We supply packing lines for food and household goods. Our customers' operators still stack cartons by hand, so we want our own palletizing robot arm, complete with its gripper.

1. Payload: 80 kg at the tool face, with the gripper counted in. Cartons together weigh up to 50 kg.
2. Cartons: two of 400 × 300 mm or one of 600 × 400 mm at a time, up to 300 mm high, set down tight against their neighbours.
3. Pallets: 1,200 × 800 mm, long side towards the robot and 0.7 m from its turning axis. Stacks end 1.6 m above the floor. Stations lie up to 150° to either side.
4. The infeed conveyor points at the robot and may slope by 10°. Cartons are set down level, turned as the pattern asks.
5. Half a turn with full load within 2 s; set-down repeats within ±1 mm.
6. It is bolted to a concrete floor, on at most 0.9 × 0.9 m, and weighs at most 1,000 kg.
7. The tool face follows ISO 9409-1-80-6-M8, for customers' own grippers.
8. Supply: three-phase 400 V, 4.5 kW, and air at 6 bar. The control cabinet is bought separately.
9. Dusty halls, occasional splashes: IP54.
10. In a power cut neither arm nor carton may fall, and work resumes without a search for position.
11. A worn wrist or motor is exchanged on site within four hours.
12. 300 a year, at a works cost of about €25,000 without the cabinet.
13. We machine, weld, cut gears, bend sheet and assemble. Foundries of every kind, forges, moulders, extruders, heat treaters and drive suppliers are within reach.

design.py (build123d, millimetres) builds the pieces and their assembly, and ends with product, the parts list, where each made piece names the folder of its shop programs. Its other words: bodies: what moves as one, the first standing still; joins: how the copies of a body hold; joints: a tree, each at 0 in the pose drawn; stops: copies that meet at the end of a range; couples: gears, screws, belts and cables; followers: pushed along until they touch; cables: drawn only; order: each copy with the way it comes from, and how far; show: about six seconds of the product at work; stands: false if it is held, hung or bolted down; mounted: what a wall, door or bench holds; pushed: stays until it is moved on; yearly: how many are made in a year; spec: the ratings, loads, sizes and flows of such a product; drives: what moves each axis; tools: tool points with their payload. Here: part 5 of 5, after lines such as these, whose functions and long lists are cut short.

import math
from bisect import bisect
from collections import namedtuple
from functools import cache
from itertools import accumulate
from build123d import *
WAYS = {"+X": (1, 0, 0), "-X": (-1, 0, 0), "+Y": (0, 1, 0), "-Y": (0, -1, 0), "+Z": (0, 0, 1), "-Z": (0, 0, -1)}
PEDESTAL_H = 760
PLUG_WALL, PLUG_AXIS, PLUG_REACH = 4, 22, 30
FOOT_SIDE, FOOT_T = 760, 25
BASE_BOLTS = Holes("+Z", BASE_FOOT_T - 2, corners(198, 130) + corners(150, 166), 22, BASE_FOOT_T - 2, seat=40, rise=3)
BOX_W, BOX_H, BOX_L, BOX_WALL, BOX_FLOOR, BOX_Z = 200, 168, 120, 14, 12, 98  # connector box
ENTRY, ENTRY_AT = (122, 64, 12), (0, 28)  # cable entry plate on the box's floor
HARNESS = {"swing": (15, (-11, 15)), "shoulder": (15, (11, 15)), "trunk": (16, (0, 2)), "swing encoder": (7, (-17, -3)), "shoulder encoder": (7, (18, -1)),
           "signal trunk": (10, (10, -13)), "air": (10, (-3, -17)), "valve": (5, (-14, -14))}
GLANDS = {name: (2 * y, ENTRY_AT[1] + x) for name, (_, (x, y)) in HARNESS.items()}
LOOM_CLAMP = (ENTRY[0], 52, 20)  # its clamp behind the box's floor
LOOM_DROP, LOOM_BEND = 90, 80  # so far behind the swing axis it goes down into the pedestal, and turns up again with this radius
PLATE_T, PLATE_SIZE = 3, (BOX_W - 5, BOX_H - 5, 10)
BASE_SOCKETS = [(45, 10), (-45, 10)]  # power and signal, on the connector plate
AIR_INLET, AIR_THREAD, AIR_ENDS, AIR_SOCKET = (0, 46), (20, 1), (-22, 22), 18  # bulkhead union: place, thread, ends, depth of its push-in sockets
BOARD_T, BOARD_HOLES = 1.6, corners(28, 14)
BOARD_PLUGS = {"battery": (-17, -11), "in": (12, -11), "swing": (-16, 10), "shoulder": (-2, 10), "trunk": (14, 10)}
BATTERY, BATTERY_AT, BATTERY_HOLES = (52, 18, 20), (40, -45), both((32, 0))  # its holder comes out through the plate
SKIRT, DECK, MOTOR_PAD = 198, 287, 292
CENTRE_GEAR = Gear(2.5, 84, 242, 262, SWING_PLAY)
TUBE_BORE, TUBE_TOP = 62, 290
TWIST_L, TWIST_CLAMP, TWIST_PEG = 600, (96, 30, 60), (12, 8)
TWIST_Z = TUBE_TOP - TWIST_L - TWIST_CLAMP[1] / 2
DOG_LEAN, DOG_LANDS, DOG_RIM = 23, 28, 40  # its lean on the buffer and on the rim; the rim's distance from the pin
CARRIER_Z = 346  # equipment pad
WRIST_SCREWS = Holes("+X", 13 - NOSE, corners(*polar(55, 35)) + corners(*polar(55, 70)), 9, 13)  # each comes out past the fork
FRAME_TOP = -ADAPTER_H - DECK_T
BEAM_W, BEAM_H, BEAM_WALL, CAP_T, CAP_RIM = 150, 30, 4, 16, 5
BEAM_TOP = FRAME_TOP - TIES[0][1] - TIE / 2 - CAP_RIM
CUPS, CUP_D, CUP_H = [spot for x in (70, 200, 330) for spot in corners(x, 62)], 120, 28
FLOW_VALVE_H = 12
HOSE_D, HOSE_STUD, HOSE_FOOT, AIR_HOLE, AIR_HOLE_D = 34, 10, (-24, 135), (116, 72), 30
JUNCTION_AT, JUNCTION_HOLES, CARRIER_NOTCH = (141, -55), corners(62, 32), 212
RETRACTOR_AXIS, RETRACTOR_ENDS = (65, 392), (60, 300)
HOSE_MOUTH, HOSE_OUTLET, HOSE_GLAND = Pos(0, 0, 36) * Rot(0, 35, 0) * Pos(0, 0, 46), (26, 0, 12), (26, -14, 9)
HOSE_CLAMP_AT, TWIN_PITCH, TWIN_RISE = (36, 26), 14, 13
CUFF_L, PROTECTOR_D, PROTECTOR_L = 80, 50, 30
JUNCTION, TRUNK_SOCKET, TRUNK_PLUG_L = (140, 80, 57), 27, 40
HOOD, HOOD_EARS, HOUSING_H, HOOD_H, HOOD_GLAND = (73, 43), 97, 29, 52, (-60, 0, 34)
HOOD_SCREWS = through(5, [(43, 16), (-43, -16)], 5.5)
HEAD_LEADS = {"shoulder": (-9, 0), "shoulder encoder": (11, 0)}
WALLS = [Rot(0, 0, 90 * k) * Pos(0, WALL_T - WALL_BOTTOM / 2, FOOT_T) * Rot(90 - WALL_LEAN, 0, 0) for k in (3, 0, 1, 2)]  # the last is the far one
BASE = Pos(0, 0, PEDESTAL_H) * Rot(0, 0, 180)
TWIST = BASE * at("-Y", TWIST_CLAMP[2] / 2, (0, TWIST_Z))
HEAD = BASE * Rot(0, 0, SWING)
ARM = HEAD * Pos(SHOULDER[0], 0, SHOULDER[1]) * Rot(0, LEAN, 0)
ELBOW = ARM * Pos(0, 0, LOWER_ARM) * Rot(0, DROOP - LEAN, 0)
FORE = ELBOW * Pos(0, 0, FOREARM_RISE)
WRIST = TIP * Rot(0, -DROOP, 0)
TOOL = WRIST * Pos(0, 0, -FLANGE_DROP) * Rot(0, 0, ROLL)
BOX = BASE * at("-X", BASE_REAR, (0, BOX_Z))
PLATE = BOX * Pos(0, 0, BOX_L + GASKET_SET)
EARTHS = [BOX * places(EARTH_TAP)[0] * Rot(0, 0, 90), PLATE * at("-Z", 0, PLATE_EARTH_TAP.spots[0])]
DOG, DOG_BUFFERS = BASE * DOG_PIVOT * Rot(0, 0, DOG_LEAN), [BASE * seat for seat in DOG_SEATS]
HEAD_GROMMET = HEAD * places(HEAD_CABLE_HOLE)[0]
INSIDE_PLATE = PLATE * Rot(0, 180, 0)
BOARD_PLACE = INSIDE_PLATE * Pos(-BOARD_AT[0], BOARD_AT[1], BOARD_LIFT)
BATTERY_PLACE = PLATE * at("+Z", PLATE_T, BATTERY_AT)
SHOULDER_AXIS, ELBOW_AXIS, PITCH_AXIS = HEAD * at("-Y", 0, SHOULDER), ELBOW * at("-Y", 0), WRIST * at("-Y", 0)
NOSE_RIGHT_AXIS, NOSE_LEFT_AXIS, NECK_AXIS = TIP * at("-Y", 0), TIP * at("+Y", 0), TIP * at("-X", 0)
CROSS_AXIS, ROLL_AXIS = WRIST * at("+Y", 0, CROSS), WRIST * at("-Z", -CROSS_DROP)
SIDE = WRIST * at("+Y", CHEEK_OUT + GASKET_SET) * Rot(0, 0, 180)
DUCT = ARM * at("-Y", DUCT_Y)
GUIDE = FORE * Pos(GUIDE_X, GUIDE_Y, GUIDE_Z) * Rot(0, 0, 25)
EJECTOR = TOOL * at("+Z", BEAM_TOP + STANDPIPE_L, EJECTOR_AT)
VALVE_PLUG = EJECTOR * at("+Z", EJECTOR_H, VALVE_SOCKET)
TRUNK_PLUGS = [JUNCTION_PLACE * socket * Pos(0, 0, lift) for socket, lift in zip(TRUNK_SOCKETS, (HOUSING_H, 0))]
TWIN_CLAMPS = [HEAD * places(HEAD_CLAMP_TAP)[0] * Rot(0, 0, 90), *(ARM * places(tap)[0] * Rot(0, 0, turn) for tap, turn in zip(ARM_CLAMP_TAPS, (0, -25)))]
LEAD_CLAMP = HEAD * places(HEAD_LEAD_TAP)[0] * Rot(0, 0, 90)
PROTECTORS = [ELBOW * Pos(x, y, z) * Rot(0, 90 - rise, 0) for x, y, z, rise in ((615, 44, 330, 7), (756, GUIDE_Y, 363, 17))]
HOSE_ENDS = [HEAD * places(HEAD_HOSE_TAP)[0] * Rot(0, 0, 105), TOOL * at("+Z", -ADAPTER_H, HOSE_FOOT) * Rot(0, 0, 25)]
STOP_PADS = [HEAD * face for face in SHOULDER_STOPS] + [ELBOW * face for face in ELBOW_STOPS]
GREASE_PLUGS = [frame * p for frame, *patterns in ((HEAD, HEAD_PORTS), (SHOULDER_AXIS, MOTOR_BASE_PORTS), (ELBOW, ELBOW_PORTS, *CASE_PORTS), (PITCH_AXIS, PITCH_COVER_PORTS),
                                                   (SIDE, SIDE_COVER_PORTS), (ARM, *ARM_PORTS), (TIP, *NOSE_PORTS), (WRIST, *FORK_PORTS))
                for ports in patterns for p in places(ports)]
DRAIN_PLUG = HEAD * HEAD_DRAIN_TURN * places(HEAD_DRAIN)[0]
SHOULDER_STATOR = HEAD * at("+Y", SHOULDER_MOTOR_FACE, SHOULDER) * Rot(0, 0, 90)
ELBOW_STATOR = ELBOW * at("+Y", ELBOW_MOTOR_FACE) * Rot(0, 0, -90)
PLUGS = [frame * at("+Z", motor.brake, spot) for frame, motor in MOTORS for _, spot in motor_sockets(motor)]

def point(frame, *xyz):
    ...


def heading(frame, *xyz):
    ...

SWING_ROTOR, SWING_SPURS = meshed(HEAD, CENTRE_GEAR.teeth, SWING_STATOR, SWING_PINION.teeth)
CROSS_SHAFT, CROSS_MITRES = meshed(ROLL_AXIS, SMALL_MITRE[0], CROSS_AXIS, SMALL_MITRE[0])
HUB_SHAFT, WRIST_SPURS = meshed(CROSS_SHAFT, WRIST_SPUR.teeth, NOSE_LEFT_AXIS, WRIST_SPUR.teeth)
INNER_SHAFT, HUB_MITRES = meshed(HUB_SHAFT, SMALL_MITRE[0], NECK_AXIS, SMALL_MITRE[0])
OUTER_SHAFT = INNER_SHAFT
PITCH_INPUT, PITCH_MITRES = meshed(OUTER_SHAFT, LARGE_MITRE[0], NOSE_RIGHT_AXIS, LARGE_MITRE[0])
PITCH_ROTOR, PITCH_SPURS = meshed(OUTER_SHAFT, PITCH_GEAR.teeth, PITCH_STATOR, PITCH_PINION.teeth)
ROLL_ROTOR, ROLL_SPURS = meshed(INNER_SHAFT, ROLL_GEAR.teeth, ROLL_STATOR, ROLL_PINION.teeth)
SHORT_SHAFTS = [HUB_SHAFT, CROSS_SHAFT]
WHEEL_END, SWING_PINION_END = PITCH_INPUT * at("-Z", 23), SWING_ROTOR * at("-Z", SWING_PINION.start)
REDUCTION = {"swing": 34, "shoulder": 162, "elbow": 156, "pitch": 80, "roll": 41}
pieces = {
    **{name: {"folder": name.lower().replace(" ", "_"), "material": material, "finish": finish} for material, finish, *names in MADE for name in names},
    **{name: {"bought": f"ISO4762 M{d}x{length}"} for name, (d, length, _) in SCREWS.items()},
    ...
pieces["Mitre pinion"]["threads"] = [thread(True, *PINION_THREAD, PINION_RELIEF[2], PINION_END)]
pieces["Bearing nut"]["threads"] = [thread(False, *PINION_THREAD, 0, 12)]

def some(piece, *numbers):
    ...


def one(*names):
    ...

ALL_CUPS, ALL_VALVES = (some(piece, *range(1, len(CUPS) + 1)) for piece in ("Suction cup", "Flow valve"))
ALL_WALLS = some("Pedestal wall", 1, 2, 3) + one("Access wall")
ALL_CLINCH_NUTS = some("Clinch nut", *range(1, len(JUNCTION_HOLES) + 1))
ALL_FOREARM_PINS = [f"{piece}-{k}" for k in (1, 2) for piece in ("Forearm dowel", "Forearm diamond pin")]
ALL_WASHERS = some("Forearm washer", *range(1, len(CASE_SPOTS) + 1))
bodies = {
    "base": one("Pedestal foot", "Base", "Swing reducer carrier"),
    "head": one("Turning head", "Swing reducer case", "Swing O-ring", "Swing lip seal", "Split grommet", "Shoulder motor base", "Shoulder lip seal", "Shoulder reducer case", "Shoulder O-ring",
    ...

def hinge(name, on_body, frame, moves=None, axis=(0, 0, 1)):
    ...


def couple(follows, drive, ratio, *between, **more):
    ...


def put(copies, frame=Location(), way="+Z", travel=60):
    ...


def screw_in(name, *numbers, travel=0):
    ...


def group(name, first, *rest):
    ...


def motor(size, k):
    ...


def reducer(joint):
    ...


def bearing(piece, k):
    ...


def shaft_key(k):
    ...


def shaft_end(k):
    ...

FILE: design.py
def each(piece, frames, *numbers, travel=15):
    return [put(f"{piece}-{k}", frames[k - 1], travel=travel) for k in numbers]


def cartridge(k):
    frame = SHORT_SHAFTS[k - 1]
    return [group(f"short shaft {k}", f"Mitre shaft-{k}", put(bearing("Shaft", 2 * k - 1), frame, "-Z"), put(bearing("Shaft", 2 * k), frame), shaft_key(k + 4)),
            group(f"cartridge {k}", f"Bearing cartridge-{k}", put(f"@short shaft {k}", frame), put(f"Cartridge circlip-{k}", frame), put(f"Mitre shim-{k}", frame, "-Z"), shaft_key(k),
                  put(f"Small mitre-{k}", frame, "-Z"), *shaft_end(k))]


def wrist_motor(name, k, rotor):
    return group(f"{name.lower()} motor", motor("Wrist", k), put(f"Small motor key-{k + 1}", rotor, "+X", 80), put(f"{name} pinion-1", rotor, "-Z"),
                 put(f"Pinion washer-{k}", rotor, "-Z"), screw_in(f"{name} pinion screw"))


ALONG_SHAFTS = 800
order = [
    {"put": one("Pedestal foot")},
    *[put(copy, Rot(0, 0, 90 * k - 135), "-Y") for k, copy in enumerate(ALL_WALLS[:3])],
    {"put": one("Clamp bar"), "path": [(0, 0, -40), (0, FOOT_SIDE / 2 + 60, 0)]}, put("Access wall-1", Rot(0, 0, 135), "-Y"),
    put("Pedestal top-1"), put(one("Base dowel", "Base diamond pin")),
    # Swing axis, built aside and lowered onto the pedestal.
    group("swing reducer", reducer("Swing"), put("Swing O-ring-1"), put("Centre gear-1"), screw_in("Centre gear screw"), put(bearing("Centre", 1))),
    group("base", "Base-1", put("Cable tube-1", travel=90), put("Tube O-ring-1", travel=150), put("Tube bush-2", way="-Z", travel=140),
          *[{"put": [f"Dog buffer-{k + 1}"], "path": [heading(seat) * 12, (0, 0, 60)]} for k, seat in enumerate(DOG_BUFFERS)],
          put("Swing dog-1", DOG, "+Y", 110), put("Dog pin-1", BOX, travel=70)),
    group("swing", "Turning head-1", put("Swing lip seal-1", way="-Z", travel=100), put("@swing reducer", way="-Z", travel=90), screw_in("Swing case screw"),
          put("@base", way="-Z", travel=170), screw_in("Swing carrier screw")),
    put("@swing"), put("Tube bush-1", travel=30),
    *[{"put": [copy], "path": [(0, 0, lift), heading(BASE, *spot, 0) * 300]}
      for k, spot in enumerate(BASE_BOLTS.spots) for copy, lift in ((f"Washer-{k + 1}", 10), (f"Base bolt-{k + 1}", 62))],
    group("connector box", "Connector box-1", put("Gland plate-1", BOX, travel=130), put("Loom clamp-1", BOX, "-Z"), screw_in("Entry screw")),
    put("@connector box", BOX), screw_in("Box screw"), put("Earth lug-1", BOX, travel=130), screw_in("Earth screw", 1),
    group("connector plate", "Connector plate-1", put(some("Standoff", 1, 2, 3, 4), PLATE), put(one("Base socket", "Signal socket"), PLATE), put(one("Socket nut", "Signal socket nut"), INSIDE_PLATE),
          put("Air inlet-1", PLATE), put("Air inlet nut-1", INSIDE_PLATE), put("Earth lug-2", INSIDE_PLATE), screw_in("Earth screw", 2), put("Battery board-1", INSIDE_PLATE), screw_in("Board screw")),
    put("Plate gasket-1", PLATE), put("@connector plate", PLATE), screw_in("Plate screw"), put("Battery-1", PLATE), screw_in("Holder screw"),
    *each("Grease plug", GREASE_PLUGS, 1, 2), put("Drain plug-1", DRAIN_PLUG, travel=20), *each("Stop pad", STOP_PADS, 1, 2), put("Split grommet-1", HEAD, "+Y"),
    group("swing motor", motor("Large", 1), put("Large motor key-1", SWING_ROTOR, "+X", 110), put("Swing pinion-1", way="-Z"), put("Swing pinion washer-1", way="-Z"), screw_in("Swing pinion screw")),
    put("@swing motor", travel=480), screw_in("Large motor screw", 1, 2, 3, 4),
    # Shoulder and lower arm. The input gears of shoulder and elbow are sold loose with their reducers: each is screwed to its motor,
    # and goes in and out with it through the lip seal. Here they come with the reducer
    group("shoulder reducer", reducer("Shoulder"), put("Shoulder O-ring-1", HEAD, "+Y")),
    put("Shoulder motor base-1", SHOULDER_AXIS, travel=280), put("Shoulder lip seal-1", SHOULDER_AXIS), put("@shoulder reducer", SHOULDER_AXIS, travel=280), screw_in("Shoulder case screw"),
    *each("Grease plug", GREASE_PLUGS, 3, 4, travel=170),
    group("shoulder motor", motor("Large", 2), put("Large motor key-2", SHOULDER_STATOR, "+X", 110)),
    put("@shoulder motor", SHOULDER_STATOR, travel=230), screw_in("Large motor screw", 5, 6, 7, 8), screw_in("Shoulder input screw"),
    group("lower arm", "Lower arm-1", put(one("Shoulder face O-ring", "Elbow face O-ring"), ARM, "+Y", 140)),
    put("@lower arm", SHOULDER_AXIS, travel=260), screw_in("Shoulder carrier screw"), *each("Grease plug", GREASE_PLUGS, 13, 14, 15, 16), screw_in("Blanking screw"),
    # Elbow.
    group("elbow reducer", reducer("Elbow"), put("Elbow O-ring-1", ELBOW, "+Y")),
    group("elbow motor", motor("Elbow", 1), put("Small motor key-1", ELBOW_STATOR, "+X", 80)),
    group("elbow", "Elbow housing-1", put("Elbow lip seal-1", ELBOW_AXIS, travel=80), put("@elbow reducer", ELBOW_AXIS, travel=90), screw_in("Elbow case screw"),
          *each("Grease plug", GREASE_PLUGS, 5, 6, 7, 8, travel=80), *each("Stop pad", STOP_PADS, 3, 4),
          put("@elbow motor", ELBOW_STATOR, travel=130), screw_in("Small motor screw", 1, 2, 3, 4), screw_in("Elbow input screw")),
    put("@elbow", ELBOW, "+Y", 170), screw_in("Elbow carrier screw"),
    # Forearm, with both long shafts.
    group("roll shaft", "Roll shaft-1", shaft_key(7), put("Roll gear-1", NECK_AXIS), put(bearing("Shaft", 6), NECK_AXIS), *shaft_end(7)),
    group("forearm", "Forearm-1", put(some("Core plug", 1, 2), NECK_AXIS), put("Forearm lip seal-1", FORE, "+X"), put("Forearm lip seal-2", NECK_AXIS),
          put(ALL_FOREARM_PINS[:2], NECK_AXIS), put(ALL_FOREARM_PINS[2:], FORE, "+X"), put("Pitch tube-1", FORE, "+X", ALONG_SHAFTS),
          put(bearing("Tube", 1), NECK_AXIS, travel=80), put("Tube circlip-1", NECK_AXIS), put("Pitch gear key-1", OUTER_SHAFT, "+X", 20), put("Pitch gear-1", NECK_AXIS, travel=80),
          put("Pitch gear circlip-1", NECK_AXIS), put("@roll shaft", NECK_AXIS, travel=ALONG_SHAFTS)),
    put("@forearm", FORE, "+X", 90), put(ALL_WASHERS, NECK_AXIS, travel=120), screw_in("Forearm screw", 1, 2, travel=200), screw_in("Forearm screw", *range(3, 9)),
    wrist_motor("Pitch", 1, PITCH_ROTOR), wrist_motor("Roll", 2, ROLL_ROTOR),
    put("@pitch motor", NECK_AXIS, travel=100), put("@roll motor", NECK_AXIS, travel=100), screw_in("Small motor screw", *range(5, 13), travel=170),
    # The wrist is built and shimmed on the bench, and goes onto the splines as one unit.
    group("roll stub", "Roll stub-1", put(bearing("Shaft", 5), NECK_AXIS, "-Z"), put(bearing("Shaft", 8), NECK_AXIS), put("Mitre shim-3", NECK_AXIS, "-Z"), shaft_key(3)),
    group("mitre pinion", "Mitre pinion-1", *[put(copies, NECK_AXIS, travel=80) for copies in (bearing("Neck", 1), "Bearing spacer-1", "Outer spacer-1", bearing("Neck", 2), "Bearing nut-1")],
          put("Nut set screw-1", NECK_AXIS, "+X", 10), put("Nut set screw-2", NECK_AXIS, "-X", 10), put("@roll stub", NECK_AXIS, travel=110), put("Cartridge circlip-3", NECK_AXIS),
          put("Small mitre-3", NECK_AXIS, "-Z"), *shaft_end(3)),
    *cartridge(1), *cartridge(2),
    group("pitch reducer", reducer("Pitch"), put("Pitch O-ring-1", PITCH_AXIS, "-Z"), put(bearing("Input", 1), PITCH_AXIS, "-Z"), put(bearing("Shaft", 7), PITCH_AXIS),
          put("Wheel shim-1", PITCH_AXIS, "-Z"), put("Mitre wheel key-1", PITCH_INPUT, "+X", 30), put("Mitre wheel-1", PITCH_AXIS, "-Z"),
          put("Mitre wheel washer-1", WHEEL_END), screw_in("Mitre wheel screw")),
    group("roll reducer", reducer("Roll"), put("Roll O-ring-1"), put("Mitre shim-4"), shaft_key(4), put("Small mitre-4"), *shaft_end(4)),
    group("tool flange", "Tool flange-1", put("Carrier dowel-1")),
    group("wrist", "Wrist base-1", put("Pinion shim-1", NECK_AXIS, travel=110), put("@mitre pinion", NECK_AXIS, travel=150),
          *[put(copy, NECK_AXIS) for copy in ("Outer spacer-2", "Pinion shim-2", "Neck circlip-1")], *each("Grease plug", GREASE_PLUGS, 17, 18),
          put("Wrist fork-1", FORE, "+X", 160), put(one("Pitch carrier dowel", "Pitch case dowel"), PITCH_AXIS),
          put("@pitch reducer", PITCH_AXIS), screw_in("Pitch carrier screw"), put("Pitch cover-1", PITCH_AXIS), screw_in("Pitch case screw"),
          put("Fork lip seal-1", SIDE), put(bearing("Fork", 1), SIDE), put("@cartridge 1", SIDE, travel=100), put("@cartridge 2", SIDE, travel=100), screw_in("Cartridge screw"),
          put("Wrist spur gear-1", SIDE), put("Wrist spur gear-2", SIDE), *shaft_end(5), *shaft_end(6), put("Side gasket-1", SIDE), put("Side cover-1", SIDE), screw_in("Side cover screw"),
          put("@roll reducer", way="-Z"), screw_in("Roll case screw"), put("@tool flange", way="-Z"), screw_in("Flange screw"), *each("Grease plug", GREASE_PLUGS, 9, 10, 11, 12, 19, 20)),
    put("@wrist", FORE, "+X", 90),
    *[{"put": [f"Wrist screw-{k + 1}"], "path": [heading(FORE, 1, 0, 0) * 31, heading(FORE, 0, 0, z) * 80]} for k, (_, z) in enumerate(WRIST_SCREWS.spots)],
    # Harness, covers and hose fittings.
    put("Twist clamp-1", TWIST, travel=260), screw_in("Twist clamp screw"), put("Hand hole plug-1", WALLS[3], travel=20),
    *each("Large power plug", PLUGS[::2], 1, 2), *each("Power plug", PLUGS[4::2], 1, 2, 3),
    *each("Encoder plug", PLUGS[1::2], 1, 2, 3, 4, 5), put(one("Supply plug", "Signal plug"), PLATE),
    *each("Twin clamp", TWIN_CLAMPS, 1, 2, 3), put("Lead clamp-1", travel=15), *[screw_in("Twin clamp screw", k) for k in (1, 2, 3, 4)], *each("Hose end", HOSE_ENDS, 1),
    group("cable cover", "Cable cover-1", put("Edge grommet-1", DUCT)),
    put("@cable cover", DUCT, travel=100), screw_in("Cover screw"), put(some("Hose clamp", 1, 2), DUCT), screw_in("Hose clamp screw"),
    group("hose carrier", "Hose carrier-1", put(ALL_CLINCH_NUTS, ELBOW, "-Z")),
    put("@hose carrier", ELBOW, travel=150), put("Hose retractor-1", ELBOW), screw_in("Retractor screw"), put("Junction box-1", ELBOW), screw_in("Junction screw"),
    put("Trunk plug-1", TRUNK_PLUGS[0], travel=20), put("Signal trunk plug-1", TRUNK_PLUGS[1], travel=15),
    *[{"put": [f"Hood screw-{k + 1}"], "path": [heading(TRUNK_PLUGS[0]) * 13, heading(TRUNK_PLUGS[0], 0, v, 0) * 40]} for k, (_, v) in enumerate(HOOD_SCREWS.spots)],
    put("Hose guard-1", FORE, "+Y"), screw_in("Guard screw"),
    group("hose guide", "Guide bracket-1", put("Guide ring-1", GUIDE), put("Guide nut-1", GUIDE, "-Z")), put("@hose guide", FORE, "+Y", 100), screw_in("Bracket screw"),
    # Gripper.
    put("Flange dowel-1", way="-Z"), put("Gripper adapter-1", way="-Z"), screw_in("Adapter screw"), put("Gripper top plate-1", way="-Z"), screw_in("Top plate screw"),
    put(one("Front cheek", "Rear cheek") + some("Frame bulkhead", 1, 2), way="-Z"), screw_in("Cheek screw"), put("Grommet-1", travel=20),
    group("suction beam", "Suction beam-1", put("Beam cap-1", TOOL, "+X"), put("Beam cap-2", TOOL, "-X"), put("Standpipe-1"), put("Ejector-1"), put(one("Vacuum gauge", "Valve plug")),
          put(ALL_VALVES, way="-Z"), put(ALL_CUPS, way="-Z"), put(some("Frame tie", 1, 2)), screw_in("Beam screw")),
    put("@suction beam", way="-Z", travel=480), put("Frame tie-3", TOOL, "+X"), put("Frame tie-4", TOOL, "-X"),
    *[screw_in("Tie screw", *range(k, k + 4)) for k in (9, 13, 1, 5)], *each("Hose end", HOSE_ENDS, 2), put("Hose cuff-1", HOSE_ENDS[1] * HOSE_MOUTH, travel=20),
]

# ---------------------------------------------------------------- cables and hoses
# Rails, all but the battery's from the controller's cabinet, which is left out:
#   0 to 400 V three-phase from five servo stages behind the cabinet's breaker, by the power socket: 25 A rated and 54 A peak on 4 mm2 and 63 A plugs (swing, shoulder),
#   12 and 25 A on 1.5 mm2 (elbow) and 4 and 11 A on 0.75 mm2 (pitch, roll), on 30 A plugs. The fastest motor, the shoulder's, induces 361 V at 4590 rpm.
#   Earth goes to screws of its own on bare spots of the connector box and its plate, by the trunk to the junction box's stud, and to each motor's frame.
#   24 V, 5 A from the five brake outputs: two cores in each motor's power lead. The stop buttons, gate switches and enabling switch open
#   two contactors ahead of the servo stages and drop this rail, so that the springs apply every brake.
#   5 V, 1 A and a screened data pair from each encoder to its own servo stage: signal socket, battery board, then one lead each to the swing and
#   shoulder encoders, and the signal trunk with three pairs. The safety-rated encoders send their safe position over the same pair.
#   3.6 V from the battery alone, through a diode on that board, keeps the encoders' count while the 5 V is off. Each encoder changes over by itself and
#   warns when this rail falls under 3.1 V; a sense line shows it to the controller too. So the cell is changed in time, with the power on.
#   24 V, 0.5 A from the input and output board for the ejector's valve and vacuum switch: from the signal socket, beside the 6 bar air line,
#   through the hose. The valve is open without current, so a stop doesn't drop the carton.
# The two trunks plug into the junction box, which feeds the elbow, pitch and roll motors, brakes and encoders. The power trunk has sixteen contacts:
# the elbow's phases in the 40 A module, the wrist's six in one 16 A module, the six brake cores in the other, and earth on the frame.
# The loom is made and tested on the bench and drawn in through the base's tunnel, plugs first, the trunk's modules without their hood; gland plate, clamps,
# bushes and grommet are split and close round it. Its loop is clamped through the pedestal's hand hole, with the swing at zero. It comes out the same way
# behind the connector box, with the robot on its pedestal.

LINKS = {"base": BASE, "head": HEAD, "arm": ARM, "forearm": ELBOW, "tool": TOOL}
UP, DOWN, AHEAD, BACK, LEFT, RIGHT = (WAYS[way] for way in ("+Z", "-Z", "+X", "-X", "+Y", "-Y"))


def via(link, *stations, frame=None):
    """Stations (x, y, z, direction) in a link's frame."""
    frame = LINKS[link] if frame is None else frame
    return [[link, point(frame, x, y, z), heading(frame, *way)] for x, y, z, way in stations]


def cable(d, *runs, finish="black rubber"):
    return {"d": d, "finish": finish, "through": [station for run in runs for station in run]}


def to_plug(k):
    return via("head" if k < 4 else "forearm", (PLUG_REACH, 0, PLUG_AXIS, BACK), frame=PLUGS[k])


def from_board(x, y):
    return via("base", (x, y, BOARD_T, UP), frame=BOARD_PLACE)


def from_socket(k, u, v):
    return via("base", (BASE_SOCKETS[k][0] + u, BASE_SOCKETS[k][1] + v, -18, DOWN), frame=PLATE)


def harness(name, start, *onward):
    """Through gland plate and clamp, in a loop down to the twist clamp, and straight up through the cable tube. Torsion cable and tube for 360 degrees a metre each way."""
    d, (x, y) = HARNESS[name]
    rise, (low, high) = BOX_Z - ENTRY_AT[1], (TWIST_Z + side * TWIST_CLAMP[1] / 2 for side in (-1, 1))
    return cable(d, start, via("base", (*GLANDS[name], BOX_FLOOR + ENTRY[2], DOWN), (*GLANDS[name], -LOOM_CLAMP[2], DOWN), frame=BOX),
                 via("base", (-LOOM_DROP - rise, GLANDS[name][0], rise - x, AHEAD), (-LOOM_DROP - x, GLANDS[name][0], 0, DOWN), (-2 * LOOM_BEND - x, y, low, DOWN),
                     (-LOOM_BEND, y, low - LOOM_BEND - x, AHEAD), (x, y, low, UP), (x, y, high, UP)),
                 via("head", (x, y, TUBE_TOP, UP)), *onward)


def clamped(link, clamp, side):
    return via(link, *((side * TWIN_PITCH, y, TWIN_RISE, LEFT) for y in (-12, 12)), frame=clamp)


def trunk(name, side):
    """From the cable tube round the shoulder, inside the cover and round the elbow; side 1 is the power trunk, -1 the signal trunk."""
    s, (x, y) = side * TWIN_PITCH, HARNESS[name][1]
    return (via("head", (1.8 * x + 4, y - 64, DECK + 64 - 0.6 * s, RIGHT)) + clamped("head", TWIN_CLAMPS[0], side)
            + via("head", (82 + s, -410, 410 - s, (0.4, 0, 0.9)))
            + via("arm", (s, -318, -8, LEFT), (s, -258, 54, UP)) + clamped("arm", TWIN_CLAMPS[1], side) + clamped("arm", TWIN_CLAMPS[2], side) + via("arm", (72 + s, -300, 790, (0, -0.1, 1)))
            + via("forearm", (-70, -305, 110 + s / 2, (-1, 0.3, 0.4)), (-330, -170, 92 + s / 2, (-1, 0.5, -0.4)), (-380, -60, 66 + s / 2, (0.1, 1, 0)),
                  (-270, -10, 118 + s / 2, (1, -0.3, 0.5)), (-20, -172 + 2 * s, 330 + s, (1, -0.2, 0.7)))
            + (via("forearm", (*HOOD_GLAND, AHEAD), frame=TRUNK_PLUGS[0]) if side > 0 else via("forearm", (-52, 0, 98, AHEAD), (0, 0, TRUNK_PLUG_L, DOWN), frame=TRUNK_PLUGS[1])))


def upper_lead(k, y, z, loop):
    """From the back of the junction box in a loop to plug k."""
    end = point(ELBOW.inverse() * PLUGS[k], PLUG_REACH, 0, PLUG_AXIS)
    under = (end.X - 42, end.Y, end.Z - 40, AHEAD) if k > 5 else (end.X, end.Y, end.Z + 50, DOWN)
    return via("forearm", (JUNCTION_AT[0] - JUNCTION[0] / 2, JUNCTION_AT[1] + y, CARRIER_Z + z, BACK), (loop, end.Y * 0.8, 245, DOWN), under) + to_plug(k)


def through_head(name):
    return via("head", (*HEAD_LEADS[name], -16, UP), (*HEAD_LEADS[name], 6, UP), frame=HEAD_GROMMET)


def supply(spot, reach, y):
    return via("base", (*spot, PLATE_T + 50, UP), frame=PLATE) + via("base", (-reach, y, 4, DOWN), (-330, y, -330, (0.25, 0, -1)), (-540, y, 12 - PEDESTAL_H, BACK))


cables = [
    cable(25, supply(BASE_SOCKETS[0], 480, 45)), cable(13, supply(BASE_SOCKETS[1], 468, -45)),
    # Signal socket and battery to the board.
    cable(7, via("base", (*BASE_SOCKETS[1], -18, DOWN), (-48, -16, -48, RIGHT), frame=PLATE), via("base", (*BOARD_PLUGS["in"], BOARD_T, DOWN), frame=BOARD_PLACE)),
    cable(3, via("base", (0, 0, -BATTERY[2], DOWN), frame=BATTERY_PLACE), via("base", (-42, -6, 42, AHEAD), (*BOARD_PLUGS["battery"], BOARD_T, DOWN), frame=BOARD_PLACE)),
    cable(5, from_socket(0, -4, -17), via("base", (9, 0, 14, DOWN), frame=EARTHS[0]), finish="green plastic"),  # protective earth
    cable(5, from_socket(0, 18, 6), via("base", (68, 36, -42, LEFT), frame=PLATE), via("base", (9, 0, 14, DOWN), frame=EARTHS[1]), finish="green plastic"),
    # Swing motor.
    harness("swing", from_socket(0, 5, -6), via("head", (-21, -42, 338, (-0.3, -1, 0))), clamped("head", LEAD_CLAMP, 1), via("head", (-215, -108, 335, (-1, 0.2, 0.5)), (-290, -66, 405, (0, 0.6, 0.8))), to_plug(0)),
    harness("swing encoder", from_board(*BOARD_PLUGS["swing"]), via("head", (-17, -46, 318, RIGHT), (-56, -114, 301, (-1, -0.9, -0.1))), clamped("head", LEAD_CLAMP, -1),
            via("head", (-235, -108, 322, (-1, 0.5, 0.4)), (-300, -35, 395, (0, 0.7, 0.7))), to_plug(1)),
    # Shoulder motor.
    harness("shoulder", from_socket(0, 3, 13), via("head", (46, 34, 337, (1, 0.7, 0.2))), through_head("shoulder"), via("head", (96, 156, 386, (0.4, 0, 1))), to_plug(2)),
    harness("shoulder encoder", from_board(*BOARD_PLUGS["shoulder"]), via("head", (58, 14, 330, (1, 0.5, 0.1))), through_head("shoulder encoder"), via("head", (130, 146, 372, (0.6, 0, 0.8))), to_plug(3)),
    # Trunks to the elbow, and the leads from there.
    harness("trunk", from_socket(0, -13, 2), trunk("trunk", 1)),
    harness("signal trunk", from_board(*BOARD_PLUGS["trunk"]) + via("base", (-54, 24, -66, (0.2, 1, -0.6)), frame=PLATE), trunk("signal trunk", -1)),
    *[cable(d, upper_lead(k, y, z, loop)) for k, d, y, z, loop in ((4, 11, 19, 44, -38), (5, 7, 0, 44, -60), (6, 10, 0, 20, -24), (7, 7, 19, 20, -8), (8, 10, -19, 44, -26), (9, 7, -19, 20, -8))],
    # Valve lead and air line, which run inside the hose from the head to the gripper.
    harness("valve", from_socket(1, 4, 10), via("head", (-12, -48, 310, RIGHT), (2, -164, 314, RIGHT)), via("head", (*HOSE_GLAND, BACK), frame=HOSE_ENDS[0])),
    harness("air", via("base", (*AIR_INLET, AIR_ENDS[0] + AIR_SOCKET, DOWN), (*AIR_INLET, AIR_ENDS[0], DOWN), frame=PLATE), via("head", (-3, -56, 321, RIGHT), (-4, -158, 336, (-0.05, -1, 0)), (-9, -199, 298, DOWN)), via("head", (*HOSE_OUTLET, BACK), frame=HOSE_ENDS[0])),
    cable(HOSE_D, via("head", (0, 0, 0, UP), frame=HOSE_ENDS[0] * HOSE_MOUTH), via("head", (30, -440, 480, (0.5, 0, 0.85))),
          via("arm", (88, -320, 210, UP), (88, -320, 615, UP), (96, -352, 860, UP)),
          via("forearm", (-40, -320, 220, (-0.3, 0.3, 0.9)), (-90, -75, 385, LEFT), *((x, *RETRACTOR_AXIS, AHEAD) for x in RETRACTOR_ENDS), (540, 48, 326, AHEAD)),
          *(via("forearm", (0, 0, 0, UP), frame=protector) for protector in PROTECTORS), via("forearm", (950, 55, 424, (1, 0.15, 0.3))),
          via("tool", (100, 186, 277, (-0.05, 0.2, -1))), via("tool", (0, 0, CUFF_L, DOWN), (0, 0, 0, DOWN), frame=HOSE_ENDS[1] * HOSE_MOUTH)),
    *[cable(PROTECTOR_D, via("forearm", *((0, 0, end * PROTECTOR_L / 2, UP) for end in (-1, 1)), frame=protector)) for protector in PROTECTORS],  # the hose's wear rings
    cable(8, via("tool", (*HOSE_OUTLET, AHEAD), frame=HOSE_ENDS[1]),
          via("tool", (84, 112, 5, (0.6, -0.8, 0)), (AIR_HOLE[0] + 4, AIR_HOLE[1], FRAME_TOP, DOWN), (20, 70, -125, (-1, 0, -0.5))), via("tool", (50, 0, 44, BACK), frame=EJECTOR)),
    cable(5, via("tool", (*HOSE_GLAND, AHEAD), frame=HOSE_ENDS[1]),
          via("tool", (72, 104, 7, (0.6, -0.8, 0)), (AIR_HOLE[0] - 6, AIR_HOLE[1], FRAME_TOP, DOWN), (20, 62, -107, (-1, 0, -0.4))), via("tool", (PLUG_REACH, 0, PLUG_AXIS, BACK), frame=VALVE_PLUG)),
]

product = {
    "name": "Five-axis palletizing robot, 80 kg",
    "yearly": 300,
    "pieces": pieces,
    "bodies": bodies,
    "joins": [
        # MIG fillet welds on the pedestal, TIG on the suction beam.
        *[[wall, other, "weld"] for k, wall in enumerate(ALL_WALLS) for other in ("Pedestal foot-1", "Pedestal top-1", ALL_WALLS[k - 1])],
        *[["Clamp bar-1", wall, "weld"] for wall in ALL_WALLS[::2]],
        *[[copy, "Suction beam-1", "weld"] for copy in some("Beam cap", 1, 2) + one("Standpipe")],
        *[[standoff, "Connector plate-1", "press"] for standoff in some("Standoff", 1, 2, 3, 4)],
        *[[nut, "Hose carrier-1", "press"] for nut in ALL_CLINCH_NUTS], ["Hose cuff-1", "Hose end-2", "press"], ["Hand hole plug-1", "Access wall-1", "press"],
        # Lip seals are sold 0.2 to 0.3 over their bores, and drawn at the bore's size
        *[one(a, b) + ["press"] for a, b in (("Cable tube", "Base"), ("Dog pin", "Base"), ("Swing lip seal", "Turning head"), ("Shoulder lip seal", "Shoulder motor base"),
                                             ("Elbow lip seal", "Elbow housing"), ("Fork lip seal", "Wrist fork"), ("Split grommet", "Turning head"), ("Grommet", "Gripper top plate"),
                                             ("Flange dowel", "Tool flange"), ("Carrier dowel", "Tool flange"), ("Input bearing outer", "Pitch reducer carrier"),
                                             ("Base dowel", "Pedestal top"), ("Base diamond pin", "Pedestal top"), ("Pitch carrier dowel", "Wrist base"), ("Pitch case dowel", "Wrist fork"),
                                             ("Fork bearing outer", "Wrist fork"), ("Tube bearing outer", "Forearm"), ("Centre bearing inner", "Centre gear"))],
        *[[dowel, "Forearm-1", "press"] for dowel in ALL_FOREARM_PINS], ["Shaft bearing inner-7", "Pitch reducer input-1", "press"],
        *[[copy, f"{seat}-1", "press"] for piece, seat in (("Forearm lip seal", "Forearm"), ("Neck bearing inner", "Mitre pinion"), ("Core plug", "Forearm"), ("Tube bush", "Cable tube"))
          for copy in some(piece, 1, 2)],
    ],
    "joints": [
        hinge("swing", "base", HEAD * Pos(0, 0, SKIRT), "head"),
        hinge("shoulder", "head", ARM, "arm", WAYS["+Y"]),
        hinge("elbow", "arm", ELBOW, "forearm", WAYS["+Y"]),
        hinge("pitch", "forearm", WRIST, "wrist", WAYS["+Y"]),
        hinge("roll", "wrist", TOOL, "tool"),
        {**hinge("swing dog", "base", DOG), "range": [-2 * DOG_LEAN, 0]},
        hinge("swing input", "head", HEAD * Pos(0, 0, CENTRE_GEAR.start)), hinge("swing rotor", "head", SWING_ROTOR),
        hinge("shoulder rotor", "head", SHOULDER_STATOR), hinge("elbow rotor", "forearm", ELBOW_STATOR),
        hinge("pitch input", "wrist", PITCH_INPUT), hinge("pitch tube", "forearm", OUTER_SHAFT), hinge("pitch rotor", "forearm", PITCH_ROTOR),
        hinge("roll input", "wrist", ROLL_AXIS), hinge("cross shaft", "wrist", CROSS_SHAFT), hinge("hub shaft", "forearm", HUB_SHAFT),
        hinge("roll shaft", "forearm", INNER_SHAFT), hinge("roll rotor", "forearm", ROLL_ROTOR),
    ],
    "stops": [{"joint": "swing dog", "at": end, "between": ["Swing dog-1", f"Dog buffer-{k}"]} for k, end in ((1, -2 * DOG_LEAN), (2, 0))],
    "followers": [{"joint": "swing dog", "between": one("Swing dog", "Turning head"), "pushed": True}],

    "couples": [
        couple("swing input", "swing", -REDUCTION["swing"], *one("Swing reducer input", "Swing reducer carrier"), unit=True),
        couple("swing rotor", "swing input", SWING_SPURS, *one("Swing pinion", "Centre gear")),
        couple("shoulder rotor", "shoulder", REDUCTION["shoulder"], *one("Shoulder reducer input", "Shoulder reducer carrier"), unit=True),
        couple("elbow rotor", "elbow", -REDUCTION["elbow"], *one("Elbow reducer input", "Elbow reducer carrier"), unit=True),
        # The pitch input is counted against the reducer's case, which turns with the wrist: 81 turns, where it makes 80 in the forearm.
        couple("pitch input", "pitch", REDUCTION["pitch"] + 1, *one("Pitch reducer input", "Pitch reducer carrier"), unit=True),
        couple("pitch tube", "pitch input", PITCH_MITRES * REDUCTION["pitch"] / (REDUCTION["pitch"] + 1), *one("Mitre pinion", "Mitre wheel")),
        couple("pitch rotor", "pitch tube", PITCH_SPURS, *one("Pitch pinion", "Pitch gear")),
        couple("roll input", "roll", REDUCTION["roll"], *one("Roll reducer input", "Roll reducer carrier"), unit=True),
        couple("cross shaft", "roll input", CROSS_MITRES, "Small mitre-2", "Small mitre-4"),
        couple("hub shaft", "cross shaft", WRIST_SPURS, "Wrist spur gear-1", "Wrist spur gear-2"),
        couple("roll shaft", "hub shaft", HUB_MITRES, "Small mitre-3", "Small mitre-1"),
        couple("roll rotor", "roll shaft", ROLL_SPURS, *one("Roll pinion", "Roll gear")),
    ],
    # Each rating is the reducer's, for 6000 hours at a mean 15 rpm; shoulder and elbow, which average under 10 rpm in a cycle, have that for 10 rpm (x 1.13).
    # Roll is held to less than its reducer gives, for the sake of its small mitres.
    # The motors give more without rest: 3050, 4400, 1990, 430 and 200 N m, at 80, 85, 85, 78 and 70% efficiency.
    # Top speed is reached in short moves only, as on all such robots. With 55 kg under this gripper the controller's load data hold the wrist to 15 m/s2 sideways
    # (full swing speed to a radius of 1.7 m, 155 degrees a second at full reach), which keeps pitch under its peak torque.
    # While the hose is fitted, the cell's program keeps its end from passing under the forearm.
    "drives": [
        {"joint": "swing", "by": ["Large motor stator-1", "Large motor rotor-1"], "rated": 2548, "peak": 6370, "speed": 170, "brake": True},
        {"joint": "shoulder", "by": ["Large motor stator-2", "Large motor rotor-2"], "rated": 4200, "peak": 9310, "speed": 170, "brake": True},
        {"joint": "elbow", "by": ["Elbow motor stator-1", "Elbow motor rotor-1"], "rated": 1800, "peak": 4000, "speed": 170, "brake": True},
        {"joint": "pitch", "by": ["Wrist motor stator-1", "Wrist motor rotor-1"], "rated": 412, "peak": 1029, "speed": 170, "brake": True},
        {"joint": "roll", "by": ["Wrist motor stator-2", "Wrist motor rotor-2"], "rated": 122, "peak": 244, "speed": 350, "brake": True, "with": "pitch"},
    ],
    "tools": [{"on": "Tool flange-1", "at": TOOL.position, "payload_kg": 80}],
    "cables": cables,
    "order": order,
    "show": [
        {"move": {"shoulder": -6, "elbow": -22, "pitch": 28}, "seconds": 0.7},
        {"move": {"swing": -185, "roll": -90}, "seconds": 1.7},
        {"move": {"shoulder": 40, "elbow": -22, "pitch": -18}, "seconds": 0.9},
        {"move": {"shoulder": -14, "elbow": -26, "pitch": 40}, "seconds": 0.9},
        {"move": {"swing": 0, "roll": 0}, "seconds": 1.7},
        {"move": {"shoulder": 0, "elbow": 0, "pitch": 0}, "seconds": 0.8},
    ],
    "stands": False,
    "mounted": ["Pedestal foot-1"],  # on eight M20 floor anchors
    "spec": {"grams": 882000, "volts": 400, "watts": 4500, "ip": 54, "mates": [["Tool flange-1", "PCD 80"]],
             # The beam is up to 0.7 bar under the atmosphere, not over it
             "flows": [{"of": "air", "bar": 0.7, "in": point(TOOL, *CUPS[0], BEAM_TOP - BEAM_H - FLOW_VALVE_H - 10), "out": point(EJECTOR, -120, 0, 44), "bore": 6}]},
}
